Hi Mara, our play cooker sells well to parents of three- to six-year-olds, and nurseries keep asking for something to stand next to it. I'd like a wooden toy dishwasher with a sink on top. Children should be able to wash up, leave things to dry, load the machine, shut it, set a programme and start it, all dry and with no batteries. Put in enough crockery and cutlery for two to play.

It lines up with the cooker, so the worktop has to be 400 mm off the floor, give or take 5. Keep it within 370 mm wide and 280 mm deep when shut, and under 5 kg with the dishes, so one parent can carry it. A three-year-old should work everything with a finger or two, so nothing over 10 N, and settings should stay where they're put. Once it's open, nothing should stand between the child and the dishes. Someone will lean on the worktop, so allow 200 N spread over it and 150 N at any one spot. It also has to stay upright on a floor that slopes 5 degrees while it's open and half unloaded. It must pass EN 71 and ASTM F963, and nothing a child can grip may come off at a 90 N pull.

We expect to sell 5,000 a year at about 89 euros, so it has to leave the works for 32 euros or less. It ships flat, and a parent puts it together with hand tools and no glue.

The designer's answer:

**What the brief turns into**

The 400 mm worktop fixes the height. The depth limit, less 50 mm for the door stops in front, leaves 230 mm for the cabinet. I use 220 mm, enough for six rows of plates. The cabinet is 280 mm wide, which leaves room for a control panel with round ends that overhangs it.

Three cases settle most of the sizes:
- 150 N at the worst place on the worktop
- a child's pull on a toy that weighs only about 42 N
- 90 N on anything that can be gripped

**Choices weighed**

| Choice | Taken | Weighed | Why it loses |
|---|---|---|---|
| Panels | 9 mm MDF | 12 mm MDF | 0.38 m² × 3 mm × 750 kg/m³ adds 0.85 kg, giving 5.15 kg |
| Door | hinged at the left | dropping forwards | 0.5 kg falls towards the child, then lies 278 mm deep in front of the racks |
| Catch | magnet across a 0.8 mm gap | the same magnet touching | it holds 29 N, so 32 N at the finger hole |
| Racks | slotted boards | welded wire baskets | a second trade, and wire ends to make safe |
| Holding a setting | spring and washer | tight wooden fit | wood swells and shrinks, so the grip changes |

**A worktop with a hole in it**

The sink opening leaves a strip 30.5 mm wide at the front. Suppose that strip alone carried 150 N over the 262 mm between the sides, pressed at the opening's right-hand end. The moment is 150 × 120.5 × 141.5 / 262 = 9.8 N m, which gives 24 MPa. Standard MDF of this thickness is rated at about 23 MPa, so the strip needs the help of the rest of the top and of the 19 mm high beech rail screwed under it. That rail reaches only 19.5 mm past the opening's end. Pressed at the rail's left end, the bare strip still sees 150 × 101 × 161 / 262 = 9.3 N m, or 23 MPa. What the fascia and the rest of the top take off must be worked out before release; if it's too little, the rail must run on to the left side.

The load goes down the sides into the base. The feet reach 136 mm out, just past the middle of the sides at 135.5, so it hardly bends the base.

The sink hangs by its rim, which overlaps the opening by 8.5 mm all round, and lifts straight out.

**A door that may not drag the toy**

On a level floor a side-hung door isn't moved by its own weight. It shuts against the right side's front edge, so that edge takes the slam and the magnet never touches its strike. Across the gap I expect 5.4 N. The strike is 264.5 mm from the pin and the finger hole 240 mm, so the child pulls 5.4 × 264.5 / 240 = 6 N. The toy tips forwards at an estimated 20 N at that height, so a touching magnet would bring it down.

Opened wide, a plain door would lever on the cabinet's edge, 9 mm from the pin. With the cabinet held fast, I estimate that 30 N would then spring the hinges. So the door has a beech stop on its front beside each hinge, which meets the cabinet's side out to 45 mm from the pin. At 90 N the hinges carry 90 × 278 / 45 = 556 N, against 30 × 278 / 9 = 927 N when they spring. Each stop takes half of the 556 N, and its two screws share 278 × 34.4 / 27.5 = 348 N. All this is to be tested. The hinge leaves are bolted through into sleeve nuts.

**Two racks and a 137 mm plate**

Each rack is a 4 mm board in 5 mm grooves, with 0.5 mm of play at each side. It comes right out like a tray, and a front slot is the finger grip.

A plate sinks into a slot shorter than its diameter. The upper rack is 138 mm above the lower one's top face, so a 137 mm plate just lifts clear. The upper slots are 58 mm long and take 95 mm plates, which pass 7 mm above the large plates and 7 mm below the control panel.

**Six stems, one spring**

Knobs, buttons, faucet and tap all turn or slide on their own 11.7 mm stems in 12 mm holes. All six use one coil spring of 1.2 N/mm, 15 mm long when free, which serves the price.
- **Turning parts:** the spring is fitted at 7 mm and pulls with about 9.5 N. Friction under a knob is 9.5 × 0.35 × 12 mm = 0.04 N m. A board 0.3 mm thicker changes the pull by only 4%.
- **Buttons:** the spring works between 13 and 10 mm, so 2.4 to 6 N over a 3 mm stroke.
- **Faucet and tap:** in the 9 mm worktop alone they could tilt 1.9 degrees. A 19 mm block underneath makes the bearing 28 mm long and cuts that to 0.6.

**Pieces and processes at 5,000 a year**

| Pieces | Material | Process | What it asks of the shape |
|---|---|---|---|
| Sides, base, worktop, backsplash, fascia, door | 9 mm MDF, painted | routed, edge-drilled, sprayed | cutter radius in inside corners, rounded edges |
| Back | 3 mm MDF | sawn | plain rectangle |
| Plates, box flap | MDF | routed, plates from both faces | round edges, shallow wells |
| Racks, drying deck | 4 mm plywood, varnished | routed in nests | slots wider than the cutter |
| Runners, rail, bearing block, door stops | beech | moulded strip, cut and drilled | one section, grain lengthwise |
| Feet, posts, knobs, buttons, bushes, faucet post, nozzle, tap | beech | turned | round, grain along the axis |
| Pot, lid, mugs, tumblers | beech, painted | turned and hollowed | open hollows, rounded rims |
| Spout, handles, cutlery, detergent box | beech | routed | round pocket corners |
| Sink | polypropylene | injection-moulded | 2 mm wall, 5 degrees of draft, no undercut |
| Springs | stainless steel | coiled | room before the coils close |

The sink is the only piece that needs a mould. Hinges, catch, strike, elastic cord, screws, washers, dowels and nuts are bought.

**Who assembles what**

The works delivers the fascia with its controls, the sides with runners, hinges, catch and glued-in dowels, the door with its detergent box and stops, and the worktop with faucet, tap and drying rack. The worktop is the tallest of these at 111 mm.

The parent screws the sides to the base, slides in the back, and screws down the worktop and then the fascia. Feet, door, racks and sink follow. It takes a cross-head screwdriver and a 2.5 mm hexagon key.

**Check against the brief**

| Target | Verdict |
|---|---|
| Worktop at 400 ± 5 mm | met, 403 |
| 370 wide, 280 deep | met, 334 across the fascia and 270 to the door stops |
| Under 5 kg | met, 4.3 kg |
| Nothing over 10 N | buttons 6 N by the sum; knobs, faucet and tap at most 2 × 9.5 × 0.35 = 7 N; flap 4 × 6.5 / 46 = 0.6 N as it starts to open; catch 6 N, to be tested on the first lot, because on a smooth floor the toy itself slews at an estimated 7 N; racks about 2 N near the middle, but one drawn far out and pulled at a corner can cock, to be tested |
| Settings stay put | met, about 0.04 N m at the knobs, which are round and have no off-centre weight to turn them |
| Clear way to the dishes | met with 279 mm free on the left, where the door opens 181 degrees; a cooker there would block it, so the buyer must still say on which side it stands, and if that's the left, the door must be hinged at the right |
| 200 N spread over the worktop, 150 N at any one spot | 200 N met: 200 × 262 / 8 = 6.6 N m on the 97 mm of board beside the opening is 5 MPa; at 150 N, strength to be tested on the strip in front of the sink; stability met by the sum at the side edges, 245 N, and to be tested at the corners and the front edge |
| Upright on 5 degrees, open, racks half out | estimated limit 11 degrees, to be tested |
| EN 71 and ASTM F963 | to be tested, also for fingers caught between the door stops and the cabinet's side |
| 90 N pull | met by estimate at the fully open door, with 556 N on hinges that spring at 927 N; this and the rest to be tested; the flap puts 45 N on each strand of its 2 mm elastic cord, whose strength and knots are yet to be worked out; estimated glue stress at the mug handle 2.7 MPa when pulled 20 mm out |
| Dishes for two | met: six plates, a pot, two mugs, three tumblers, seven pieces of cutlery |
| Flat, hand tools, no glue | met |
| 32 euros | not costed, quotes and working times are still to be added up; served by one board thickness for every panel but the back and the box flap, one spring, one mould and stock hardware |

A light toy needs its feet far apart. The worktop ends 145 mm from the middle. Feet 20 mm further in would bear out to 109.5 mm, and the toy would tip at 42 × 109.5 / 35.5 = 130 N. With the door open the centre of mass moves about 39 mm left, and the left edge would take only about 80 N. So the feet stand close to the base's edges and bear out to 129.5 mm, and the left edge takes 42 × 90.5 / 15.5 = 245 N with the door open. The corners with the dishes out, and the front edge with the racks drawn, may take less and are still to be tested at 150 N.

Two weak spots remain, and there is no wall strap. Pressed down at its edge with 42 × 90.5 / 289.5 = 13 N, the open door still tips the toy, though only by about 6 degrees, until the door's edge meets the floor 30 mm below. A level pull at the worktop still tips it forwards: 20 N at the finger hole, 165 mm up, is 20 × 165 / 403 = 8 N there. With the door open, 42 × 90.5 / 403 = 9 N tips it to the left. The brief sets no such load, but a child can easily pull that hard, so both stay open. Either the feet must reach further out to the front and left, or the toy needs a wall strap that a parent can undo to carry it about. I have to ask the buyer which, and have no answer yet.

No drop test has been done.

design.py (build123d, millimetres) builds the pieces and their assembly, and ends with product, the parts list, where each made piece names the folder of its shop programs. Its other words: bodies: what moves as one, the first standing still; joins: how the copies of a body hold; joints: a tree, each at 0 in the pose drawn; after: joints that move first; holds_by: the pair that keeps a setting, or hand, or load; stops: copies that meet at the end of a range; springs: their two ends; order: each copy with the way it comes from, and how far; show: about six seconds of the product at work; comes_out: pulls right out; flexes: a piece that bends as the hinge; in_place: wound, tied or threaded where it sits; carries: the load of its use; yearly: how many are made in a year; spec: the ratings, loads, sizes and flows of such a product. Part 1 of 2:

FILE: design.py
"""Wooden play dishwasher with sink, drying rack and dishes."""
from math import degrees, sqrt

from build123d import *


# Cabinet: x = 0 is its middle, y = 0 its front edges
T, WIDTH, DEPTH, SIDE_H, EDGE_R = 9, 280, 220, 355, 1.5
FOOT_H, FOOT_D, FOOT_TIP_D, FOOT_R = 30, 30, 23, 3
FLOOR_Z = FOOT_H + T
TOP_Z = FLOOR_Z + SIDE_H + T
INNER_X, WALL_X, OVERHANG = WIDTH / 2 - T, (WIDTH - T) / 2, 5
FEET = [(x, y) for y in (22, 190) for x in (-121, 121)]  # the rear feet stand as far back as the back's groove allows
SCREW_Y = (48, 176)  # their heads under the base clear the feet
DOWEL_Y, DOWEL_D, DOWEL_L, DOWEL_IN = (18, 156), 4, 20, 6
WALL_SCREWS = [(x, y) for x in (-WALL_X, WALL_X) for y in SCREW_Y]
WALL_DOWELS = [(x, y) for x in (-WALL_X, WALL_X) for y in DOWEL_Y]
GRIP_L, GRIP_H, GRIP_R, GRIP_Y, GRIP_Z = 72, 18, 5, 100, 341
BACK_Y = 198
BACK_T, GROOVE_W, GROOVE_DEEP, PLAY = 3, 3.5, 4, 0.5
BACK_W, BACK_H = 2 * (INNER_X + GROOVE_DEEP - PLAY), SIDE_H + 2 * GROOVE_DEEP - 1.5 * PLAY
ARCH_R, ARCH_X, ARCH_DROP, LEDGE_H, LEDGE_END, LEDGE_LEAN = 86, -52, 14, 37, 140, 12
SPLASH_SCREWS = [(x, DEPTH - T / 2) for x in range(-100, 101, 50)]

# Fastenings
CLEAR, PILOT, HEAD = 3.2, 2.1, 6  # for wood screws of 3; beside the edges of base and worktop they have pan heads, which don't wedge the board
LONG, SHORT, TINY, CATCH_SCREW, TIP_ROOM = 25, 16, 8, 9.5, 0.5
STUD_D, STUD_METRIC, STUD_WOOD, STUD_PILOT, STUD_SUNK = 6, 10, 20, 4.5, 2  # M6 hanger bolt, sunk so that it ends under the floor's face
STUD_DEEP = STUD_SUNK + STUD_WOOD + 2
INSERT_FLANGE, INSERT_LIP, INSERT_L, INSERT_HOLE, INSERT_SEAT = 12, 1, 8, 8, 12.5  # M6 insert
INSERT_RIBS, INSERT_RIB = 12, 0.4  # they cut into the hole and take the foot's torque

# Knobs, buttons, faucet and tap have stems of their own, each with the same coil spring and a washer screwed to its end
STEM_HOLE, STEM_PLAY, AXLE_SCREW, AXLE_PILOT, WASHER_D, WASHER_BORE, WASHER_T = 12, 0.3, 22, 2.5, 20, 4.3, 1.2
SPRING_D, SPRING_WIRE, SPRING_FREE, SPRING_COILS = 14.5, 1, 15, 3
PIVOT_SPRING_L, BUTTON_SPRING_L = 7, 13  # as fitted: it draws what turns against its panel with 9.5 N, and returns a button with 2.4 to 5.9 N
STEM_D, AXLE_DEEP = STEM_HOLE - STEM_PLAY, AXLE_SCREW - WASHER_T + 1

# Fascia and controls
FASCIA_W, FASCIA_FLAT, FASCIA_H, FASCIA_R = 334, 292, 93, 12
FASCIA_Z = TOP_Z - FASCIA_H / 2
MID_SCREW_X, MID_SCREW_DOWN = 20, 16
RAIL_L, RAIL_W, RAIL_H, RAIL_PITCH = 100, 20, 19, 56
RAIL_SCREWS = [(MID_SCREW_X + s * RAIL_PITCH / 2, RAIL_W / 2) for s in (-1, 1)]
FASCIA_SCREWS = [(-WALL_X, 0), (WALL_X, 0), (MID_SCREW_X, FASCIA_H / 2 - MID_SCREW_DOWN)]
RAIL_PILOT_AT = (0, -RAIL_W / 2, RAIL_H / 2 + T - MID_SCREW_DOWN)
KNOBS, KNOB_D, KNOB_FACE_D, KNOB_H = [(-106, 0), (-50, 0)], 33, 31, 16
TICKS, TICK_STEP, TICK_RADIUS, TICK_L, TICK_W, ENGRAVE = 13, 22.5, 21, 3, 1.6, 0.5
POINTER, POINTER_AT = (3.2, 6.5, 1), 6.5
BUTTONS, BUTTON_D, BUTTON_L = [(0, 0), (110, 0)], 20, 18
BUTTON_HOLE, STROKE, BUSH_D, BUSH_L, BUSH_IN, SPRING_BORE = 21, 3, 26, 25, 4, 15  # a bush, glued in from behind, guides each button
SPRING_SEAT, KNOB_STEM, BUTTON_STEM = BUTTON_SPRING_L - STROKE, T + PIVOT_SPRING_L, BUSH_L + STROKE

# Sink, faucet and tap
SINK_AT, RIM_W, RIM_L, RIM_T, RIM_R = (-56, 92), 108, 140, 2.5, 10
BOWL_W, BOWL_L, BOWL_R = 90, 122, 11
BOWL_DEEP, BOWL_WALL, BOWL_DRAFT, BOWL_FILLET = 35, 2, 5, 7
FAUCET_AT, FAUCET_D, FAUCET_H, FAUCET_TURN, FAUCET_SWING = (-88, 183), 19, 54, 21, (-149, 89.5)
SPOUT_W, SPOUT_REACH, SPOUT_R, NOZZLE_D, NOZZLE_H = 24, 45, 3, 14, 4
FAUCET_TENON, TENON_D, TENON_L, GLUE = 12, 8, 4, 0.1
TAP_AT, TAP_D, TAP_H = (-22, FAUCET_AT[1]), 23, 30
BLOCK_L, BLOCK_W, BLOCK_PITCH = 100, 24, 28  # a block under the worktop lengthens the bearings of faucet and tap
BLOCK_AT, BEARING_PITCH, FAUCET_STEM = ((FAUCET_AT[0] + TAP_AT[0]) / 2, FAUCET_AT[1]), TAP_AT[0] - FAUCET_AT[0], T + RAIL_H + PIVOT_SPRING_L
BLOCK_SCREWS = [(BLOCK_AT[0] + s * BLOCK_PITCH / 2, BLOCK_AT[1]) for s in (-1, 1)]

# Racks
RACK_T, RACK_R, SLOT_W, SLOT_R, SMALL_R = 4, 5, 9.5, 4, 1
RUNNER_W, RUNNER_H, TRACK_H, TRACK_DEEP, RUNNER_END, DRIVER_HOLE = 15, 17, 5, 6, 21, 6.5  # glued and screwed to the sides, the groove waxed
RUNNER_WEB = RUNNER_W - TRACK_DEEP
RACK_W = 2 * (INNER_X - RUNNER_WEB - PLAY)
LOWER_Z, LOWER_L, LOWER_RUNNER_L, LOWER_ROWS, DRAWN = 72, 190, 180, 6, 54  # both racks come right out, as trays
UPPER_Z, UPPER_L, UPPER_ROWS = 214, 158, 5
RUNNERS = [(LOWER_Z, LOWER_RUNNER_L), (UPPER_Z, UPPER_L)]
SLOT_PITCH, SLOT_FIRST, LOWER_SLOT_L, LOWER_COLUMNS = 29, 24, 78, (-53, 53)
UPPER_SLOT_L, UPPER_COLUMNS = 58, (-70, 0, 70)  # a small plate in them clears the large ones below, and the middle one is the grip
DECK_X, DECK_W, DECK_L, DECK_SLOT_L = 75, 108, 118, 74
DECK_SLOTS = [(0, 28 + 22 * k) for k in range(4)]
POST_D, POST_X, POST_Y = 15, 37, 14
POSTS = [(DECK_X + x, DEPTH - DECK_L + POST_Y) for x in (-POST_X, POST_X)]
BARREL_D, BARREL_L, BARREL_HOLE, BARREL_Z, BOLT_D, BOLT_L, BOLT_HOLE = 8, 10, 8.2, 7.5, 4, 25, 5  # M4 cross dowel
BARREL_DEEP, BOLT_DEEP = (POST_D + BARREL_L) / 2, BOLT_L - T + 1

# Door, on its inner face from its hinged lower corner
DOOR_W, DOOR_H, DOOR_OPEN, DOOR_WIDEST = 278, 278, 173, 180
HINGE_L, LEAF_W, LEAF_T, LEAF_R, KNUCKLE, KNUCKLES, PIN = 38, 15, 1, 4, 3.5, 5, 1.5
HINGE_UP, LEAF_HOLE_X, LEAF_HOLE_Y = (47, DOOR_H - 47), 9, (-13, 13)
LEAF_BOLT_D, LEAF_BOLT_L, NUT_HOLE, NUT_SEAT = 3, 6, 5.2, 9.5  # the leaves are bolted through door and side, where the nuts lie flush to let the door pass
NUT_D, NUT_L, NUT_HEAD, NUT_HEAD_T, NUT_THREAD, NUT_KEY = 5, 7, 9, 1.2, 5, 2.5  # M3 sleeve nut
DOOR_GAP = (WIDTH - DOOR_W) / 2
LEAF_SCREWS = [(DOOR_GAP - LEAF_HOLE_X, up + y) for up in HINGE_UP for y in LEAF_HOLE_Y]
SIDE_BOLTS = [(LEAF_HOLE_X, up + y - T) for up in HINGE_UP for y in LEAF_HOLE_Y]
STOP_OUT, STOP_R, STOP_W, STOP_IN, STOP_PITCH, STOP_UP = 37.5, 3, 28, 10, 14, (94, DOOR_H - 94)  # on the door's front; wide open, they lie flat against the left side and spare the hinges
STOP_SCREWS = [(DOOR_GAP - STOP_IN, up + s * STOP_PITCH / 2) for up in STOP_UP for s in (-1, 1)]
CATCH_L, CATCH_W, CATCH_H, CATCH_BLOCK, CATCH_EAR, CATCH_PITCH, CATCH_UP = 42, 14, 13, 25, 3, 32, 251
POLE_W, POLE_H, POLE_T, POLE_PROUD = 21, 8, 1.5, 1
STRIKE_L, STRIKE_W, STRIKE_T, STRIKE_PITCH = 38, 10, 1.5, 27
STRIKE_AT = (-DOOR_W / 2 - INNER_X + CATCH_H / 2, CATCH_UP)
STRIKE_SCREWS = [(STRIKE_AT[0], CATCH_UP + s * STRIKE_PITCH / 2) for s in (-1, 1)]
AIR_GAP = 0.8  # the door shuts on the right side's edge, and the poles are set this far behind the strike, so that a child's pull opens it
DOOR_SLANT = KNUCKLE / (DOOR_GAP + DOOR_W - EDGE_R)
DOOR_SHUT = DOOR_OPEN + degrees(DOOR_SLANT)
POLE_Y = STRIKE_T - KNUCKLE + DOOR_SLANT * (DOOR_GAP - STRIKE_AT[0]) + AIR_GAP
CATCH_SCREWS = [(POLE_Y + POLE_PROUD + CATCH_W / 2, FOOT_H + CATCH_UP + s * CATCH_PITCH / 2) for s in (-1, 1)]
FINGER_AT, FINGER_HOLE = (39 - DOOR_W, 135), (11.5, 21, 3.5)
LOW_SCREW_AT, LOW_SCREW, LOW_SEAT, LOW_SUNK = (70 - DOOR_W, 34), 6.5, 8, 0.5
BOX_AT, BOX_W, BOX_H, BOX_DEEP, FLAP_T = (-DOOR_W / 2, 221), 62, 46, 35, 6
BOX_WALL, BOX_FLOOR, BOX_R, BOX_PILOTS = 5, 10, 5, [(-14, 0), (14, 0)]  # screwed on through the door
BOX_SCREWS = [(BOX_AT[0] + x, BOX_AT[1] + y) for x, y in BOX_PILOTS]
CORD_D, CORD_HOLE, CORD_X, CORD_Y, TOP_HOLES_BACK = 2, 2.4, 9, 16.5, 4
KNOT_D, KNOT_L, KNOT_HOLE, KNOT_DEEP = 5, 5, 6.5, 6  # the knots lie in the back of the box, against the door
CORD_HOLES = [(x, CORD_Y) for x in (-CORD_X, CORD_X)]

# Dishes
PLATE_T, PLATE_R, WELL_DEEP, WELL_R = 9, 4, 4.5, 3
LARGE_D, LARGE_WELL, SMALL_D, SMALL_WELL = 137, 102, 95, 71
POT_D, POT_FOOT_D, POT_H, LID_H, LID_FLAT_D, LID_EDGE = 86, 80, 46, 20, 50, 4
POT_WALL, SPIGOT_H, LID_HOLLOW = 11, 6, 12
LUG_W, LUG_L, LUG_T, LUG_R, LUG_SEAT, LUG_Z = 34, 28, 8, 10, 33.5, 34  # housed 9 deep in the pot's wall
MUG_D, MUG_H, MUG_RIM, EAR_H, EAR_L, EAR_T, EAR_Z = 56, 48, 3, 40, 23, 6, 24
MUG_WALL, MUG_FLARE, EAR_TENON, EAR_TENON_L, MORTISE_DEEP, MORTISE_R = 8, 10, 26, 5.5, 6, 1.6  # the wall thickens under the rim to take the tenon
TUMBLER_D, TUMBLER_FOOT_D, TUMBLER_H, TUMBLER_WALL = 56, 42, 77, 3
CUP_FLOOR, CUP_R = 6, 3
CUTLERY_T, CUTLERY_L, SPOON_L, HANDLE_L, HANDLE_W, NECK_R = 4, 100, 105, 75, 11, 8
SPOON_W, OVAL_L, OVAL_R, OVAL_TIP, DISH_RIM, DISH_DEEP = 31, 41.5, 26, 13, 3, 1.5
HEAD_L, BLADE_W, FORK_W, TINE_W, TINE_L = 42, 21, 24, 5, 20
POT_AT, POT_TURN, MUGS = (-59, 50), -20, [(33, 39, -10), (24, 112, 50)]  # on the rack: x, y, turn of the handle
TUMBLERS = [(74, 24), (84, 103), (74, 160)]
# tumbler, foot's x and y in it, the way it leans, lean, turn about itself
SPOONS = [(0, 7, 3, 25, 7.6, -20), (1, -3, 7, 110, 10, 0), (2, -4, 8, 112, 8.9, 0)]
KNIVES = [(0, -6, -5, -122, 1.6, 90), (1, -4, -9, -122, 7.6, 0)]
FORKS = [(0, 3, -8, -98, 3.9, 90), (1, 8, 4, 32, 8.8, 0)]

ON_Z = (Align.CENTER, Align.CENTER, Align.MIN)


def facing(way, points):
    """Places on a face that looks that way."""
    return [Plane(p, z_dir=way).location for p in points]


def level(points, z):
    return [(x, y, z) for x, y in points]


def rims(part, *ends):
    """The outer edges of the lowest (0) and the highest (-1) face."""
    return [e for end in ends for e in part.faces().sort_by(Axis.Z)[end].outer_wire().edges()]


def drop(radius, height, tip):
    with BuildSketch() as shape:
        with BuildLine():
            ThreePointArc((-radius, 0), (0, -radius), (radius, 0))
            for s in (-1, 1):
                TangentArc((s * radius, 0), (0, height), tangent=(0, 1))
        make_face()
        fillet(vertices().sort_by(Axis.Y)[-1], tip)
    return shape.sketch


def turned(*corners):
    """A round piece about z from the corners (r, z) or (r, z, fillet) of its half section."""
    with BuildPart() as piece:
        with BuildSketch(Plane.XZ):
            Polygon(*[c[:2] for c in corners], align=None)
            for r, z, radius in (c for c in corners if len(c) == 3):
                fillet(vertices().sort_by_distance((r, z, 0))[0], radius)
        revolve(axis=Axis.Z)
    return piece.part


def runner_screws(length):
    return (RUNNER_END, length / 2, length - RUNNER_END)


def slots(columns, rows):
    return [(x, SLOT_FIRST + SLOT_PITCH * k) for x in columns for k in range(rows)]


def side_pilots(hand):
    """(x, y, diameter, depth) on the inner face; hand is 1 for the left side, -1 for the right."""
    holes = [(BACK_Y - length + y, z + TRACK_H / 2, PILOT, SHORT - RUNNER_WEB) for z, length in RUNNERS for y in runner_screws(length)]
    if hand < 0:
        holes += [(y, z, PILOT, CATCH_SCREW - CATCH_EAR) for y, z in CATCH_SCREWS]
    return [(hand * y, z - FLOOR_Z, d, bite + TIP_ROOM) for y, z, d, bite in holes]


def side_edge_holes(hand):
    """(place, the way the edge looks, diameter, depth) of the screw and dowel holes."""
    kinds = [(y, PILOT, LONG - T + 1) for y in SCREW_Y] + [(y, DOWEL_D + GLUE, DOWEL_L - DOWEL_IN + 1) for y in DOWEL_Y]
    holes = [((hand * y, z, T / 2), (0, way, 0), d, deep) for z, way in ((0, -1), (SIDE_H, 1)) for y, d, deep in kinds]
    return holes + [((0, FASCIA_Z - FLOOR_Z, T / 2), (-hand, 0, 0), PILOT, LONG - T + 1)]


def make_side(hand):
    with BuildPart() as side:
        with BuildSketch():
            with Locations((hand * DEPTH / 2, SIDE_H / 2)):
                Rectangle(DEPTH, SIDE_H)
            with Locations((hand * GRIP_Y, GRIP_Z - FLOOR_Z)):
                RectangleRounded(GRIP_L, GRIP_H, GRIP_R, mode=Mode.SUBTRACT)
        extrude(amount=T)
        fillet(edges().filter_by(Plane.XY), SMALL_R)
        with Locations((hand * (BACK_Y + GROOVE_W / 2), SIDE_H / 2, T - GROOVE_DEEP)):
            Box(GROOVE_W, SIDE_H, GROOVE_DEEP, align=ON_Z, mode=Mode.SUBTRACT)
        for x, y, d, deep in side_pilots(hand):
            with Locations((x, y, T)):
                Hole(d / 2, deep)
        for at, way, d, deep in side_edge_holes(hand):
            with Locations(*facing(way, [at])):
                Hole(d / 2, deep)
        if hand > 0:
            with Locations(*facing((0, 0, -1), SIDE_BOLTS)):
                CounterBoreHole(NUT_HOLE / 2, NUT_SEAT / 2, NUT_HEAD_T)
    return side.part


def make_left_side():
    return make_side(1)


def make_right_side():
    return make_side(-1)


def make_base():
    with BuildPart() as base:
        with Locations((0, DEPTH / 2)):
            Box(WIDTH, DEPTH, T, align=ON_Z)
        fillet(rims(base, 0, -1), SMALL_R)
        with BuildSketch(Plane.XY.offset(T)), Locations((0, BACK_Y + GROOVE_W / 2)):
            SlotCenterToCenter(BACK_W, GROOVE_W)
        extrude(amount=-GROOVE_DEEP, mode=Mode.SUBTRACT)
        with Locations(*level(WALL_DOWELS, T)):
            Hole((DOWEL_D + GLUE) / 2, DOWEL_IN + PLAY)
        with Locations(*level(FEET, T)):
            CounterBoreHole(INSERT_HOLE / 2, INSERT_SEAT / 2, INSERT_LIP)
        with Locations(*WALL_SCREWS):
            Hole(CLEAR / 2)
    return base.part


def make_worktop():
    with BuildPart() as top:
        with BuildSketch(), Locations((0, DEPTH / 2)):
            RectangleRounded(WIDTH + 2 * OVERHANG, DEPTH, 2)
        extrude(amount=T)
        fillet(rims(top, 0, -1), SMALL_R)
        with BuildSketch(), Locations(SINK_AT):
            RectangleRounded(BOWL_W + 2 * PLAY, BOWL_L + 2 * PLAY, BOWL_R + PLAY)
        extrude(amount=T, mode=Mode.SUBTRACT)
        with BuildSketch(), Locations((0, BACK_Y + GROOVE_W / 2)):
            SlotCenterToCenter(BACK_W, GROOVE_W)
        extrude(amount=GROOVE_DEEP, mode=Mode.SUBTRACT)
        with Locations(*facing((0, 0, -1), WALL_DOWELS)):
            Hole((DOWEL_D + GLUE) / 2, DOWEL_IN + PLAY)
        with Locations(*facing((0, 0, -1), RAIL_SCREWS + BLOCK_SCREWS)):
            Hole(PILOT / 2, LONG - RAIL_H + TIP_ROOM)
        with Locations(*level(WALL_SCREWS, T)):
            CounterSinkHole(CLEAR / 2, HEAD / 2, counter_sink_angle=90)
        with Locations(*SPLASH_SCREWS):
            Hole(CLEAR / 2)
        with Locations(FAUCET_AT, TAP_AT):
            Hole(STEM_HOLE / 2)
        with Locations(*POSTS):
            Hole(BOLT_HOLE / 2)
    return top.part


def make_back():
    with BuildPart() as back:
        Box(BACK_W, BACK_H, BACK_T, align=(Align.CENTER, Align.MIN, Align.MIN))
    return back.part


def make_backsplash():
    with BuildPart() as splash:
        with BuildSketch():
            with BuildLine():
                Polyline((ARCH_X, LEDGE_H), (LEDGE_END - LEDGE_LEAN, LEDGE_H))
                TangentArc((LEDGE_END, 0), (LEDGE_END - LEDGE_LEAN, LEDGE_H), tangent=(0, 1))
                Polyline((LEDGE_END, 0), (ARCH_X, 0), (ARCH_X, LEDGE_H))
            make_face()
            with Locations((ARCH_X, -ARCH_DROP)):
                Circle(ARCH_R)
            split(bisect_by=Plane.XZ, keep=Keep.BOTTOM)
            fillet(vertices().filter_by_position(Axis.Y, LEDGE_H - 1, LEDGE_H + 1), 3.5)  # the notch takes the cutter's radius
        extrude(amount=T)
        fillet([e for e in rims(splash, 0, -1) if e.center().Y > SMALL_R], SMALL_R)
        with Locations(*facing((0, -1, 0), [(x, 0, T / 2) for x, _ in SPLASH_SCREWS])):
            Hole(PILOT / 2, LONG - T + 1)
        with Locations(*facing((0, 1, 0), [(x, LEDGE_H, T / 2) for x, _ in POSTS])):
            Hole(PILOT / 2, SHORT - RACK_T + 1)
    return splash.part


def make_fascia():
    with BuildPart() as fascia:
        with BuildSketch():
            with BuildLine():
                for s in (-1, 1):
                    x, y = s * FASCIA_FLAT / 2, s * FASCIA_H / 2
                    ThreePointArc((x, -y), (s * FASCIA_W / 2, 0), (x, y))
                    Line((x, y), (-x, y))
            make_face()
            fillet(vertices(), FASCIA_R)
        extrude(amount=T)
        fillet(rims(fascia, 0, -1), EDGE_R)
        with Locations(*level(FASCIA_SCREWS, T)):
            CounterSinkHole(CLEAR / 2, HEAD / 2, counter_sink_angle=90)
        with Locations(*KNOBS):
            Hole(STEM_HOLE / 2)
        with Locations(*BUTTONS):
            Hole(BUTTON_HOLE / 2)
        with BuildSketch(Plane.XY.offset(T)), Locations(KNOBS[1]):  # the time dial
            with PolarLocations(TICK_RADIUS, TICKS, 90 - TICK_STEP * (TICKS - 1) / 2, TICK_STEP * TICKS):
                SlotOverall(TICK_L, TICK_W)
        extrude(amount=-ENGRAVE, mode=Mode.SUBTRACT)
    return fascia.part


def batten(length, width, pitch):
    """A strip that two screws hold under the worktop."""
    with BuildPart() as strip:
        Box(length, width, RAIL_H)
        with Locations(*facing((0, 0, -1), [(s * pitch / 2, 0, -RAIL_H / 2) for s in (-1, 1)])):
            CounterSinkHole(CLEAR / 2, HEAD / 2, counter_sink_angle=90)
    return strip.part


def make_rail():
    with BuildPart() as rail:
        add(batten(RAIL_L, RAIL_W, RAIL_PITCH))
        with Locations(*facing((0, -1, 0), [RAIL_PILOT_AT])):
            Hole(PILOT / 2, LONG - T + 1)
    return rail.part


def make_bearing_block():
    with BuildPart() as block:
        add(batten(BLOCK_L, BLOCK_W, BLOCK_PITCH))
        with GridLocations(BEARING_PITCH, 0, 2, 1):
            Hole(STEM_HOLE / 2)
    return block.part


def door_pilots():
    """(places, diameter, depth) on the door's inner face."""
    bites = [(STRIKE_SCREWS, TINY - STRIKE_T), ([LOW_SCREW_AT], LOW_SUNK + LOW_SCREW)]
    return [(places, PILOT, bite + TIP_ROOM) for places, bite in bites]

def make_door():
    with BuildPart() as door:
        with BuildSketch():
            RectangleRounded(DOOR_W, DOOR_H, 3, align=(Align.MAX, Align.MIN))
            with Locations(FINGER_AT):
                add(drop(*FINGER_HOLE), mode=Mode.SUBTRACT)
        extrude(amount=T)
        fillet(edges().filter_by(Plane.XY), EDGE_R)
        with Locations(*LEAF_SCREWS):
            Hole(NUT_HOLE / 2)
        with Locations(*level(STOP_SCREWS, T)):
            CounterSinkHole(CLEAR / 2, HEAD / 2, counter_sink_angle=90)
        with Locations(*facing((0, 0, -1), BOX_SCREWS)):
            CounterSinkHole(CLEAR / 2, HEAD / 2, counter_sink_angle=90)
        with Locations((*LOW_SCREW_AT, T)):
            Hole(LOW_SEAT / 2, LOW_SUNK)
        for places, d, deep in door_pilots():
            with Locations(*level(places, T)):
                Hole(d / 2, deep)
    return door.part

def make_door_stop():
    """A quarter round that is glued on at x = 0 and meets the cabinet's side at y = 0."""
    with BuildSketch() as quarter:
        with BuildLine():
            Polyline((0, STOP_OUT), (0, 0), (STOP_OUT, 0))
            TangentArc((0, STOP_OUT), (STOP_OUT, 0), tangent=(1, 0))
        make_face()
        fillet(vertices().sort_by(Axis.X)[-1], STOP_R)
    with BuildPart() as stop:
        add(make_handle(quarter.sketch, STOP_W))
        with Locations(*facing((-1, 0, 0), [(0, STOP_IN, s * STOP_PITCH / 2) for s in (-1, 1)])):
            Hole(PILOT / 2, LONG - T + 1)
    return stop.part


def make_detergent_box():
    with BuildPart() as box:
        with BuildSketch(Plane.YZ):
            RectangleRounded(BOX_H, BOX_DEEP, SMALL_R, align=(Align.CENTER, Align.MIN))
        extrude(amount=BOX_W / 2, both=True)
        with BuildSketch(Plane.XY.offset(BOX_FLOOR)):
            RectangleRounded(BOX_W - 2 * BOX_WALL, BOX_H - 2 * BOX_WALL, BOX_R)
        extrude(amount=BOX_DEEP, mode=Mode.SUBTRACT)
        fillet(faces().sort_by(Axis.Z)[-1].inner_wires()[0].edges(), SMALL_R)
        with Locations(*facing((0, 0, -1), BOX_PILOTS)):
            Hole(PILOT / 2, SHORT - T + TIP_ROOM)
        with Locations(*facing((0, 0, -1), CORD_HOLES)):
            CounterBoreHole(CORD_HOLE / 2, KNOT_HOLE / 2, KNOT_DEEP, BOX_FLOOR)
        with Locations(*facing((0, 1, 0), [(x, BOX_H / 2, BOX_DEEP - TOP_HOLES_BACK) for x, _ in CORD_HOLES])):
            Hole(CORD_HOLE / 2, BOX_WALL + 1)
    return box.part


def make_flap():
    with BuildPart() as flap:
        with BuildSketch():
            RectangleRounded(BOX_W, BOX_H, 2)
        extrude(amount=FLAP_T)
        fillet(rims(flap, -1), SMALL_R)
        with BuildSketch(Plane.XY.offset(FLAP_T)), Locations((0, CORD_Y)):
            SlotCenterToCenter(2 * CORD_X, GROOVE_W)
        extrude(amount=-CORD_D, mode=Mode.SUBTRACT)
        with Locations(*CORD_HOLES):
            Hole(CORD_HOLE / 2)
    return flap.part


def make_cord():
    # The flap's hinge: elastic cord across its face and back through the box
    # Tied stretched by a fifth, it draws the flap shut with about 4 N; wide open it is stretched by little more than half
    front, back = FLAP_T - CORD_D / 2, KNOT_DEEP - BOX_DEEP
    with BuildPart() as cord:
        with BuildLine():
            FilletPolyline(*level(CORD_HOLES[:1], back), *level(CORD_HOLES, front), *level(CORD_HOLES[1:], back), radius=0.55 * CORD_D)
        with BuildSketch(Plane.XY.offset(back)), Locations(CORD_HOLES[0]):
            Circle(CORD_D / 2)
        sweep()
        with Locations(*level(CORD_HOLES, back)):
            add(turned((0, -KNOT_L), (KNOT_D / 2, -KNOT_L, 2), (KNOT_D / 2, 0, 1), (0, 0)))
    return cord.part


def make_runner(length):
    with BuildPart() as runner:
        Box(length, RUNNER_H, RUNNER_W, align=(Align.MIN, Align.CENTER, Align.MIN))
        fillet(edges().filter_by(Axis.X).group_by(Axis.Z)[-1], EDGE_R)
        with Locations((length / 2, 0, RUNNER_WEB)):
            Box(length, TRACK_H, TRACK_DEEP, align=ON_Z, mode=Mode.SUBTRACT)
        with Locations(*[(x, 0, RUNNER_WEB) for x in runner_screws(length)]):
            Cylinder(DRIVER_HOLE / 2, TRACK_DEEP, align=ON_Z, mode=Mode.SUBTRACT)
            CounterSinkHole(CLEAR / 2, HEAD / 2, counter_sink_angle=90)
    return runner.part


def make_lower_runner():
    return make_runner(LOWER_RUNNER_L)


def make_upper_runner():
    return make_runner(UPPER_L)


def make_rack(width, length, slot_places, slot_length):
    with BuildPart() as rack:
        with BuildSketch():
            RectangleRounded(width, length, RACK_R, align=(Align.CENTER, Align.MIN))
            with Locations(*slot_places):
                RectangleRounded(slot_length, SLOT_W, SLOT_R, mode=Mode.SUBTRACT)
        extrude(amount=RACK_T)
        fillet(rims(rack, 0, -1), SMALL_R)
    return rack.part


def make_lower_rack():
    return make_rack(RACK_W, LOWER_L, slots(LOWER_COLUMNS, LOWER_ROWS), LOWER_SLOT_L)


def make_upper_rack():
    return make_rack(RACK_W, UPPER_L, slots(UPPER_COLUMNS, UPPER_ROWS), UPPER_SLOT_L)


def make_deck():
    with BuildPart() as deck:
        add(make_rack(DECK_W, DECK_L, DECK_SLOTS, DECK_SLOT_L))
        with Locations((-POST_X, POST_Y), (POST_X, POST_Y)):
            Hole((TENON_D + GLUE) / 2)
        with Locations(*[(x, DECK_L - T / 2, RACK_T) for x in (-POST_X, POST_X)]):
            CounterSinkHole(CLEAR / 2, HEAD / 2, counter_sink_angle=90)
    return deck.part


def make_post():
    with BuildPart() as post:
        Cylinder(POST_D / 2, LEDGE_H, align=ON_Z)
        Cylinder(TENON_D / 2, LEDGE_H + RACK_T, align=ON_Z)
        Hole(BOLT_HOLE / 2, BOLT_DEEP)
        with Locations(*facing((0, -1, 0), [(0, -POST_D / 2, BARREL_Z)])):
            Hole(BARREL_HOLE / 2, BARREL_DEEP)
    return post.part


def make_foot():
    with BuildPart() as foot:
        add(turned((0, 0), (FOOT_TIP_D / 2, 0, FOOT_R), (FOOT_D / 2, FOOT_H), (0, FOOT_H)))
        with Locations((0, 0, FOOT_H)):
            CounterBoreHole(STUD_PILOT / 2, (STUD_D + GLUE) / 2, STUD_SUNK, STUD_DEEP)
    return foot.part


def stem(length):
    """Corners of the stem under a turned piece, and of the pilot hole for its screw."""
    return [(0, AXLE_DEEP - length), (AXLE_PILOT / 2, AXLE_DEEP - length), (AXLE_PILOT / 2, -length), (STEM_D / 2, -length), (STEM_D / 2, 0)]


def make_knob():
    with BuildPart() as knob:
        add(turned(*stem(KNOB_STEM), (KNOB_D / 2, 0), (KNOB_FACE_D / 2, KNOB_H, EDGE_R), (0, KNOB_H)))
        with BuildSketch(Plane.XY.offset(KNOB_H)), Locations((0, POINTER_AT)):
            add(drop(*POINTER))
        extrude(amount=-ENGRAVE, mode=Mode.SUBTRACT)
    return knob.part


def make_button():
    return turned(*stem(BUTTON_STEM), (BUTTON_D / 2, 0), (BUTTON_D / 2, BUTTON_L, 2.5), (0, BUTTON_L))


def bush_blank():
    spigot, end = (BUTTON_HOLE - GLUE) / 2, BUSH_IN - BUSH_L
    return turned((0, end), (BUSH_D / 2, end, SMALL_R), (BUSH_D / 2, 0), (spigot, 0), (spigot, BUSH_IN), (0, BUSH_IN))


def make_button_bush():
    with BuildPart() as bush:
        add(bush_blank())
        with Locations((0, 0, BUSH_IN)):
            CounterBoreHole(STEM_HOLE / 2, SPRING_BORE / 2, SPRING_SEAT)
    return bush.part


def make_tap():
    return turned(*stem(FAUCET_STEM), (TAP_D / 2, 0), (TAP_D / 2, TAP_H, EDGE_R), (0, TAP_H))


def make_faucet_post():
    with BuildPart() as post:
        add(turned(*stem(FAUCET_STEM), (FAUCET_D / 2, 0), (FAUCET_D / 2, FAUCET_H), (0, FAUCET_H)))
        with Locations((0, 0, FAUCET_H)):
            Cylinder(FAUCET_TENON / 2, TENON_L, align=ON_Z)
        with Locations((0, 0, FAUCET_H + TENON_L)):
            Hole(PILOT / 2, LONG - T + TENON_L + 1)
    return post.part


def make_spout():
    with BuildPart() as spout:
        with BuildSketch():
            with Locations((-SPOUT_W / 2, 0)):
                Rectangle(SPOUT_REACH + SPOUT_W / 2, SPOUT_W, align=(Align.MIN, Align.CENTER))
            fillet(vertices().group_by(Axis.X)[0], SPOUT_R)
            with Locations((SPOUT_REACH, 0)):
                Circle(SPOUT_W / 2)
        extrude(amount=T)
        fillet(rims(spout, 0, -1), SMALL_R)
        Hole((FAUCET_TENON + GLUE) / 2, TENON_L + GLUE)
        with Locations((SPOUT_REACH, 0)):
            Hole((TENON_D + GLUE) / 2, TENON_L + GLUE)
        with Locations((0, 0, T)):
            CounterSinkHole(CLEAR / 2, HEAD / 2, counter_sink_angle=90)
    return spout.part


def make_nozzle():
    # Solid: the toy is dry
    return turned((0, -NOZZLE_H), (NOZZLE_D / 2, -NOZZLE_H, SMALL_R), (NOZZLE_D / 2, 0), (TENON_D / 2, 0), (TENON_D / 2, TENON_L), (0, TENON_L))


def make_sink():
    with BuildPart() as sink:
        with BuildSketch():
            RectangleRounded(BOWL_W, BOWL_L, BOWL_R)
        extrude(amount=-BOWL_DEEP, taper=BOWL_DRAFT)
        fillet(rims(sink, 0), BOWL_FILLET)
        with BuildSketch():
            RectangleRounded(RIM_W, RIM_L, RIM_R)
        extrude(amount=RIM_T)
        with BuildPart(mode=Mode.SUBTRACT) as hollow:
            with BuildSketch(Plane.XY.offset(RIM_T)):
                RectangleRounded(BOWL_W - 2 * BOWL_WALL, BOWL_L - 2 * BOWL_WALL, BOWL_R - BOWL_WALL)
            extrude(amount=BOWL_WALL - BOWL_DEEP - RIM_T, taper=BOWL_DRAFT)
            fillet(rims(hollow, 0), BOWL_FILLET - BOWL_WALL)
        fillet(sink.faces().sort_by(Axis.Z)[-1].edges(), BOWL_WALL)
    return sink.part


def make_plate(d, well_d):
    return turned((0, 0), (d / 2, 0, PLATE_R), (d / 2, PLATE_T, PLATE_R), (well_d / 2, PLATE_T, SMALL_R), (well_d / 2, PLATE_T - WELL_DEEP, WELL_R), (0, PLATE_T - WELL_DEEP))


def make_large_plate():
    return make_plate(LARGE_D, LARGE_WELL)


def make_small_plate():
    return make_plate(SMALL_D, SMALL_WELL)


def make_cup(d, foot_d, height, wall):
    return turned((0, 0), (foot_d / 2, 0, CUP_R), (d / 2, height, SMALL_R), (d / 2 - wall, height, SMALL_R),
                  (foot_d / 2 - wall + (d - foot_d) / 2 * CUP_FLOOR / height, CUP_FLOOR, CUP_R), (0, CUP_FLOOR))


def make_tumbler():
    return make_cup(TUMBLER_D, TUMBLER_FOOT_D, TUMBLER_H, TUMBLER_WALL)


def mortise(length, width):
    """The outline of the hole for a handle of that section with rounded edges."""
    return RectangleRounded(length + 2 * GLUE, width + GLUE, MORTISE_R, mode=Mode.PRIVATE)


def make_pot():
    with BuildPart() as pot:
        add(make_cup(POT_D, POT_FOOT_D, POT_H, POT_WALL))
        for s in (-1, 1):
            with BuildSketch(Plane((s * LUG_SEAT, 0, LUG_Z), (0, 1, 0), (s, 0, 0))):
                add(mortise(LUG_W, LUG_T))
            extrude(amount=POT_WALL, mode=Mode.SUBTRACT)
    return pot.part


def make_handle(outline, thickness):
    """Rounded on both faces, but square at the end that is glued in."""
    with BuildPart() as handle:
        extrude(outline, amount=thickness / 2, both=True)
        end = outline.bounding_box().min.X
        fillet([e for e in rims(handle, 0, -1) if e.center().X > end + GLUE], EDGE_R)
    return handle.part


def lug_outline(run_on=0):
    with BuildSketch() as lug:
        with Locations((LUG_L, 0)):
            Rectangle(LUG_L + run_on, LUG_W, align=(Align.MAX, Align.CENTER))
        fillet(vertices().group_by(Axis.X)[-1], LUG_R)
    return lug.sketch


def make_pot_handle():
    return make_handle(lug_outline(), LUG_T)


def make_lid():
    spigot = POT_D / 2 - POT_WALL - 1
    with BuildPart() as lid:
        with BuildSketch(Plane.XZ):
            with BuildLine():
                Polyline((LID_FLAT_D / 2, LID_H), (0, LID_H), (0, LID_HOLLOW), (LID_FLAT_D / 2, LID_HOLLOW), (spigot - 4, 0), (spigot - 4, -SPIGOT_H),
                         (spigot, -SPIGOT_H), (spigot, 0), (POT_D / 2, 0), (POT_D / 2, LID_EDGE))
                RadiusArc((LID_FLAT_D / 2, LID_H), (POT_D / 2, LID_EDGE), POT_D / 2)
            make_face()
            fillet(vertices().group_by(Axis.X)[-1].sort_by(Axis.Y)[-1], CUP_R)
            fillet(vertices().group_by(Axis.Y)[-1].sort_by(Axis.X)[-1], CUP_R)
        revolve(axis=Axis.Z)
    return lid.part


def make_mug():
    r, bore = MUG_D / 2, MUG_D / 2 - MUG_WALL
    with BuildPart() as mug:
        add(turned((0, 0), (r, 0, CUP_R), (r, MUG_H, SMALL_R), (r - MUG_RIM, MUG_H, SMALL_R), (bore, MUG_H - MUG_FLARE, MUG_FLARE), (bore, CUP_FLOOR, CUP_R), (0, CUP_FLOOR)))
        with BuildSketch(Plane((r, 0, EAR_Z), (0, 0, 1), (1, 0, 0))):
            add(mortise(EAR_TENON, EAR_T))
        extrude(amount=-MORTISE_DEEP, mode=Mode.SUBTRACT)
    return mug.part


def ear_outline(run_on=0):
    with BuildSketch() as ear:
        Rectangle(EAR_L - EAR_H / 2, EAR_H, align=(Align.MIN, Align.CENTER))
        with Locations((EAR_L - EAR_H / 2, 0)):
            Circle(EAR_H / 2)
        split(bisect_by=Plane.YZ)
        Rectangle(EAR_TENON_L + run_on, EAR_TENON, align=(Align.MAX, Align.CENTER))
        with Locations((-MORTISE_R, 0)), GridLocations(0, EAR_TENON, 1, 2):  # the cutter runs into the tenon's root, so that the shoulders seat
            Circle(MORTISE_R, mode=Mode.SUBTRACT)
    return ear.sketch


def make_mug_handle():
    return make_handle(ear_outline(), EAR_T)


def make_cutlery(head):
    """A head on a round-ended handle that stands on the origin and runs along y."""
    with BuildPart() as piece:
        with BuildSketch():
            with Locations((0, HANDLE_L / 2)):
                SlotOverall(HANDLE_L, HANDLE_W, rotation=90)
            add(head)
            necks = [v for v in vertices() if abs(abs(v.X) - HANDLE_W / 2) < 0.01 and HANDLE_W < v.Y < HANDLE_L - HANDLE_W / 2]
            fillet(necks, NECK_R)
        extrude(amount=CUTLERY_T / 2, both=True)
        fillet(rims(piece, 0, -1), SMALL_R)
    return piece.part


def oval(inset=0):
    with BuildSketch() as shape:
        for s, mode in ((1, Mode.ADD), (-1, Mode.INTERSECT)):
            with Locations(Pos(s * (OVAL_R - SPOON_W / 2), SPOON_L - OVAL_L / 2) * Rot(0, 0, 90 - s * 90)):
                Circle(OVAL_R - inset, mode=mode)
        fillet(vertices(), OVAL_TIP - inset)
    return shape.sketch


def make_spoon():
    with BuildPart() as spoon:
        add(make_cutlery(oval()))
        with BuildPart(mode=Mode.SUBTRACT) as dish:
            with BuildSketch(Plane.XY.offset(CUTLERY_T / 2 - DISH_DEEP)):
                add(oval(DISH_RIM))
            extrude(amount=2 * WELL_R)
            fillet(rims(dish, 0), WELL_R)
    return spoon.part


def make_knife():
    back, heel = -HANDLE_W / 2, CUTLERY_L - HEAD_L
    with BuildSketch() as blade:
        with BuildLine():
            Polyline((back + BLADE_W / 2, CUTLERY_L), (back, CUTLERY_L), (back, heel - HANDLE_W), (back + BLADE_W, heel + HANDLE_W))
            TangentArc((back + BLADE_W, heel + HANDLE_W), (back + BLADE_W / 2, CUTLERY_L), tangent=(0, 1))
        make_face()
        fillet(vertices().group_by(Axis.Y)[-1], 4)
        fillet(vertices().sort_by(Axis.X)[-1], NECK_R)
    return make_cutlery(blade.sketch)


def make_fork():
    pitch = (FORK_W - TINE_W) / 2
    with BuildSketch() as head:
        with Locations((0, CUTLERY_L - HEAD_L + FORK_W / 2)):
            Circle(FORK_W / 2)
            Rectangle(FORK_W, HEAD_L - FORK_W / 2, align=(Align.CENTER, Align.MIN))
        with Locations((-pitch / 2, CUTLERY_L), (pitch / 2, CUTLERY_L)):
            SlotOverall(2 * TINE_L, pitch - TINE_W, rotation=90, mode=Mode.SUBTRACT)
        fillet(vertices().group_by(Axis.Y)[-1], 2)
    return make_cutlery(head.sketch)


def make_ring(outside, bore, height):
    with BuildPart() as ring:
        Cylinder(outside / 2, height, align=ON_Z)
        Hole(bore / 2)
    return ring.part


def make_button_spring():
    return make_ring(SPRING_D, SPRING_D - 2 * SPRING_WIRE, BUTTON_SPRING_L)


def make_pivot_spring():
    return make_ring(SPRING_D, SPRING_D - 2 * SPRING_WIRE, PIVOT_SPRING_L)


# Bought parts
def make_screw(d, length, head, head_h=0, point=1.2):
    """Countersunk, or with a pan head of that height; cross recess."""
    top = [(head / 2, 0), (head / 2, head_h, head_h / 2)] if head_h else [(d / 2, (d - head) / 2), (head / 2, 0)]
    with BuildPart() as screw:
        add(turned((0, -length), (0.1 if point else d / 2 - 0.5, -length), (d / 2, -length + (point * d or 0.5)), *[(d / 2, 0)] * bool(head_h), *top, (0, head_h)))
        with Locations((0, 0, head_h - d / 3), Pos(0, 0, head_h - d / 3) * Rot(0, 0, 90)):
            Box(d, d / 4, d, align=ON_Z, mode=Mode.SUBTRACT)
    return screw.part


def make_dowel():
    return turned((0, 0), (DOWEL_D / 2, 0, 0.5), (DOWEL_D / 2, DOWEL_L, 0.5), (0, DOWEL_L))


def make_stud():
    return turned((0, -STUD_WOOD), (0.5, -STUD_WOOD), (STUD_D / 2, 3 - STUD_WOOD), (STUD_D / 2, STUD_METRIC, 0.6), (0, STUD_METRIC))


def make_insert():
    shank, flange = INSERT_HOLE / 2 + 0.04, INSERT_FLANGE / 2
    with BuildPart() as insert:
        add(turned((STUD_D / 2, 0), (flange, 0), (flange, -INSERT_LIP), (shank, -INSERT_LIP), (shank, -INSERT_L, 0.4), (STUD_D / 2, -INSERT_L)))
        with BuildSketch(), PolarLocations(shank, INSERT_RIBS):
            RegularPolygon(INSERT_RIB, 3)
        extrude(amount=INSERT_LIP - INSERT_L)
    return insert.part

def make_sleeve_nut():
    with BuildPart() as nut:
        add(turned((0, -NUT_L), (NUT_D / 2, -NUT_L), (NUT_D / 2, 0), (NUT_HEAD / 2, 0), (NUT_HEAD / 2, NUT_HEAD_T, 0.8), (0, NUT_HEAD_T)))
        with Locations(*facing((0, 0, -1), [(0, 0, -NUT_L)])):
            Hole(LEAF_BOLT_D / 2, NUT_THREAD)
        with BuildSketch(Plane.XY.offset(NUT_HEAD_T)):
            RegularPolygon(NUT_KEY / 2, 6, major_radius=False)
        extrude(amount=-NUT_KEY, mode=Mode.SUBTRACT)
    return nut.part


def make_barrel():
    with BuildPart() as barrel:
        Cylinder(BARREL_D / 2, BARREL_L, align=(Align.CENTER, Align.CENTER, Align.MAX))
        chamfer(rims(barrel, 0, -1), 0.5)
        Box(BARREL_D, 1.5, 3, mode=Mode.SUBTRACT)
        with Locations(*facing((1, 0, 0), [(0, 0, -BARREL_L / 2)])):
            Hole(BOLT_D / 2)
    return barrel.part


def make_leaf(fixed):
    """Open flat, with the pin along y above the origin. The fixed leaf is cranked round the side's edge."""
    pitch = HINGE_L / KNUCKLES
    with BuildPart() as leaf:
        Box(T + LEAF_T if fixed else LEAF_W, HINGE_L, LEAF_T, align=(Align.MIN if fixed else Align.MAX, Align.CENTER, Align.MIN))
        if fixed:
            with Locations((T, 0, 0)):
                Box(LEAF_T, HINGE_L, LEAF_W, align=(Align.MIN, Align.CENTER, Align.MAX))
            fillet(edges().filter_by(Axis.X).group_by(Axis.Z)[0], LEAF_R)
            fillet(edges().filter_by(Axis.Y).group_by(Axis.X)[-1].sort_by(Axis.Z)[-1], LEAF_T * 0.9)
            holes = facing((1, 0, 0), [(T + LEAF_T, y, -LEAF_HOLE_X) for y in LEAF_HOLE_Y])
        else:
            fillet(edges().filter_by(Axis.Z).group_by(Axis.X)[0], LEAF_R)
            holes = [(-LEAF_HOLE_X, y, LEAF_T) for y in LEAF_HOLE_Y]
        with Locations(*holes):
            CounterSinkHole(HEAD / 2 - LEAF_T, HEAD / 2, LEAF_T, 90)
        for k in range(KNUCKLES):
            with Locations(*facing((0, 1, 0), [(0, (k + 0.5) * pitch - HINGE_L / 2, KNUCKLE / 2)])):
                if (k % 2 == 0) == fixed:
                    Cylinder(KNUCKLE / 2, pitch - 0.1 * (not fixed))
                else:
                    Box(KNUCKLE + 0.4, KNUCKLE + 0.4, pitch + 0.1 * (not fixed), mode=Mode.SUBTRACT)
        with Locations(*facing((0, 1, 0), [(0, 0, KNUCKLE / 2)])):
            Cylinder(PIN / 2 + 0.03 * (not fixed), HINGE_L, mode=Mode.ADD if fixed else Mode.SUBTRACT)
    return leaf.part

def make_catch_housing():
    """It seats on z = 0; the poles' faces lie at y = 0."""
    with BuildPart() as housing:
        with BuildSketch(), Locations((0, POLE_PROUD + CATCH_W / 2)):
            RectangleRounded(CATCH_L, CATCH_W, 3)
            with GridLocations(CATCH_PITCH, 0, 2, 1):
                SlotOverall(6, CLEAR, rotation=90, mode=Mode.SUBTRACT)
        extrude(amount=CATCH_EAR)
        with Locations((0, POLE_PROUD + CATCH_W / 2)):
            Box(CATCH_BLOCK, CATCH_W, CATCH_H, align=ON_Z)
        fillet(edges().filter_by(Axis.Y).group_by(Axis.Z)[-1], 1)
        add(make_catch_magnet(), mode=Mode.SUBTRACT)
    return housing.part


def make_catch_magnet():
    with BuildPart() as magnet:
        with Locations((0, 0, CATCH_H / 2)):
            Box(POLE_W, CATCH_W - 1, POLE_H, align=(Align.CENTER, Align.MIN, Align.CENTER))
            Box(POLE_W, POLE_PROUD + 1, POLE_H - 2 * POLE_T, align=(Align.CENTER, Align.MIN, Align.CENTER), mode=Mode.SUBTRACT)
    return magnet.part


def make_strike():
    with BuildPart() as strike:
        with BuildSketch():
            SlotOverall(STRIKE_L, STRIKE_W, rotation=90)
        extrude(amount=STRIKE_T)
        with Locations(*[(0, s * STRIKE_PITCH / 2, STRIKE_T) for s in (-1, 1)]):
            CounterSinkHole(CLEAR / 2, HEAD / 2, counter_sink_angle=90)
    return strike.part


def standing(rack, x, y, d, slot_length):
    """A plate whose rim lies on both ends of a slot."""
    return rack * Pos(x, y + PLATE_T / 2, RACK_T + sqrt(d ** 2 - slot_length ** 2) / 2) * UPRIGHT


def leaning(piece, tumbler, x, y, way, lean, turn):
    """A piece of cutlery with its foot on a tumbler's floor and its neck on the rim."""
    pose = Rot(0, 0, way) * Rot(0, lean, 0) * Rot(0, 0, turn - 90) * UPRIGHT
    return LOWER * Pos(*TUMBLERS[tumbler]) * Pos(x, y, RACK_T + CUP_FLOOR - (pose * piece).bounding_box().min.Z) * pose * piece


# Where the pieces stand
UPRIGHT, OVER = Rot(90, 0, 0), Rot(180, 0, 0)
BASE, WORKTOP, FASCIA = Pos(0, 0, FOOT_H), Pos(0, 0, TOP_Z - T), Pos(0, 0, FASCIA_Z) * UPRIGHT
SIDES = {hand: Plane((-hand * WIDTH / 2, 0, FLOOR_Z), (0, hand, 0), (hand, 0, 0)).location for hand in (1, -1)}
HINGE_AXIS = (-WIDTH / 2, -KNUCKLE / 2, 0)
SWING = Pos(HINGE_AXIS) * Rot(0, 0, 180 - DOOR_OPEN) * Pos(HINGE_AXIS).inverse()
HINGES = [Pos(-WIDTH / 2, 0, FOOT_H + up) * UPRIGHT for up in HINGE_UP]
DOOR = SWING * Pos(-WIDTH / 2 - DOOR_GAP, T, FOOT_H) * UPRIGHT
STOPS = [DOOR * Plane((DOOR_GAP, up, 0), (0, 0, -1), (0, 1, 0)).location for up in STOP_UP]
BOX = DOOR * Pos(*BOX_AT, T)
FLAP = BOX * Pos(0, 0, BOX_DEEP)
CATCH = Pos(INNER_X, POLE_Y, FOOT_H + CATCH_UP) * Rot(0, -90, 0)
TRACKS = [(SIDES[hand] * Pos(hand * (BACK_Y - length / 2) - length / 2, z + TRACK_H / 2 - FLOOR_Z, T), length) for z, length in RUNNERS for hand in SIDES]
LOWER, UPPER = Pos(0, BACK_Y - LOWER_L - DRAWN, LOWER_Z), Pos(0, BACK_Y - UPPER_L, UPPER_Z)
DECK = Pos(DECK_X, DEPTH - DECK_L, TOP_Z + LEDGE_H)
POST_PLACES = [Pos(*at, TOP_Z) * Rot(0, 0, turn) for at, turn in zip(POSTS, (-20, 160))]
FAUCET, TAP = Pos(*FAUCET_AT, TOP_Z) * Rot(0, 0, FAUCET_TURN - 90), Pos(*TAP_AT, TOP_Z)
SPOUT = FAUCET * Pos(0, 0, FAUCET_H)
DIALS = [FASCIA * Pos(*at, T) for at in KNOBS]
PUSHES = [FASCIA * Pos(*at) for at in BUTTONS]
AXLES = [at * Pos(0, 0, z) for places, z in ((DIALS, -KNOB_STEM), ((FAUCET, TAP), -FAUCET_STEM), (PUSHES, BUSH_IN - BUSH_L)) for at in places]
SPRING_SEATS = [at * Pos(0, 0, BUSH_IN - SPRING_SEAT) for at in PUSHES]
SIDE_NUTS = [SIDES[1] * Pos(*at) for at in SIDE_BOLTS]
POT = UPPER * Pos(*POT_AT, RACK_T) * Rot(0, 0, POT_TURN)
MUG_PLACES = [UPPER * Pos(x, y, RACK_T) * Rot(0, 0, turn) for x, y, turn in MUGS]

if __name__ == "__main__":
    long_screw, short_screw, tiny_screw = (make_screw(3, length, HEAD) for length in (LONG, SHORT, TINY))
    axle_screw, leaf_bolt, sleeve_nut = make_screw(3.5, AXLE_SCREW, 6.6, 2.9, 0.8), make_screw(LEAF_BOLT_D, LEAF_BOLT_L, HEAD, point=0), make_sleeve_nut()
    pan_screw, catch_screw, low_screw = (make_screw(2.9, length, 5.5, 2.4, 0.8) for length in (LONG, CATCH_SCREW, LOW_SCREW))
    washer, pivot_spring, bush = make_ring(WASHER_D, WASHER_BORE, WASHER_T), make_pivot_spring(), make_button_bush()
    foot, stud, insert, dowel, bolt = make_foot(), make_stud(), make_insert(), make_dowel(), make_screw(BOLT_D, BOLT_L, 8, 3.1, 0)
    lower_runner, upper_runner, post, barrel = make_lower_runner(), make_upper_runner(), make_post(), make_barrel()
    knob, button, spring, fixed_leaf, moving_leaf = make_knob(), make_button(), make_button_spring(), make_leaf(True), make_leaf(False)
    small_plate, large_plate, tumbler, mug, ear, lug = make_small_plate(), make_large_plate(), make_tumbler(), make_mug(), make_mug_handle(), make_pot_handle()
    spoon, knife, fork, door_stop = make_spoon(), make_knife(), make_fork(), make_door_stop()
    assembly = Compound(children=[
        BASE * make_base(),  # Base-1
        *[BASE * Pos(*at, T) * insert for at in FEET],  # Insert
        *[BASE * Pos(*at, -STUD_SUNK) * stud for at in FEET],  # Foot stud
        *[Pos(*at) * foot for at in FEET],  # Foot
        SIDES[1] * make_left_side(),  # Left side-1
        SIDES[-1] * make_right_side(),  # Right side-1
        *[Pos(*at, z) * dowel for z in (FLOOR_Z - DOWEL_IN, TOP_Z - T + DOWEL_IN - DOWEL_L) for at in WALL_DOWELS],  # Dowel
        *[BASE * Pos(*at) * OVER * pan_screw for at in WALL_SCREWS],  # Base screw
        Pos(0, BACK_Y + BACK_T, FLOOR_Z - GROOVE_DEEP) * UPRIGHT * make_back(),  # Back-1
        WORKTOP * make_worktop(),  # Worktop-1
        *[Pos(*at, TOP_Z) * long_screw for at in WALL_SCREWS],  # Worktop screw
        Pos(0, DEPTH, TOP_Z) * UPRIGHT * make_backsplash(),  # Backsplash-1
        *[WORKTOP * Pos(*at) * OVER * pan_screw for at in SPLASH_SCREWS],  # Backsplash screw
        WORKTOP * Pos(MID_SCREW_X, RAIL_W / 2, -RAIL_H / 2) * make_rail(),  # Rail-1
        *[WORKTOP * Pos(*at, -RAIL_H) * OVER * long_screw for at in RAIL_SCREWS],  # Rail screw
        WORKTOP * Pos(*BLOCK_AT, -RAIL_H / 2) * make_bearing_block(),  # Bearing block-1
        *[WORKTOP * Pos(*at, -RAIL_H) * OVER * long_screw for at in BLOCK_SCREWS],  # Block screw
        FASCIA * make_fascia(),  # Fascia-1
        *[FASCIA * Pos(*at, T) * long_screw for at in FASCIA_SCREWS],  # Fascia screw
        *[at * knob for at in DIALS],  # Knob
        *[at * bush for at in PUSHES],  # Button bush
        *[at * Pos(0, 0, BUSH_IN + STROKE) * button for at in PUSHES],  # Button
        *[at * spring for at in SPRING_SEATS],  # Button spring
        FAUCET * make_faucet_post(),  # Faucet post-1
        SPOUT * make_spout(),  # Spout-1
        SPOUT * Pos(0, 0, T) * long_screw,  # Spout screw-1
        SPOUT * Pos(SPOUT_REACH, 0) * make_nozzle(),  # Nozzle-1
        TAP * make_tap(),  # Tap-1
        *[at * pivot_spring for at in AXLES[:4]],  # Pivot spring
        *[at * OVER * washer for at in AXLES],  # Washer
        *[at * Pos(0, 0, -WASHER_T) * OVER * axle_screw for at in AXLES],  # Axle screw
        Pos(*SINK_AT, TOP_Z) * make_sink(),  # Sink-1
        *[at * post for at in POST_PLACES],  # Post
        *[at * Pos(0, -BARREL_L / 2, BARREL_Z) * UPRIGHT * Rot(0, 0, 90) * barrel for at in POST_PLACES],  # Cross dowel
        *[WORKTOP * Pos(*at) * OVER * washer for at in POSTS],  # Washer
        *[WORKTOP * Pos(*at, -WASHER_T) * OVER * bolt for at in POSTS],  # Post bolt
        DECK * make_deck(),  # Deck-1
        *[DECK * Pos(x, DECK_L - T / 2, RACK_T) * short_screw for x in (-POST_X, POST_X)],  # Deck screw
        *[at * lower_runner for at, _ in TRACKS[:2]],  # Lower runner
        *[at * upper_runner for at, _ in TRACKS[2:]],  # Upper runner
        *[at * Pos(x, 0, RUNNER_WEB) * short_screw for at, length in TRACKS for x in runner_screws(length)],  # Runner screw
        CATCH * make_catch_housing(),  # Catch housing-1
        CATCH * make_catch_magnet(),  # Catch magnet-1
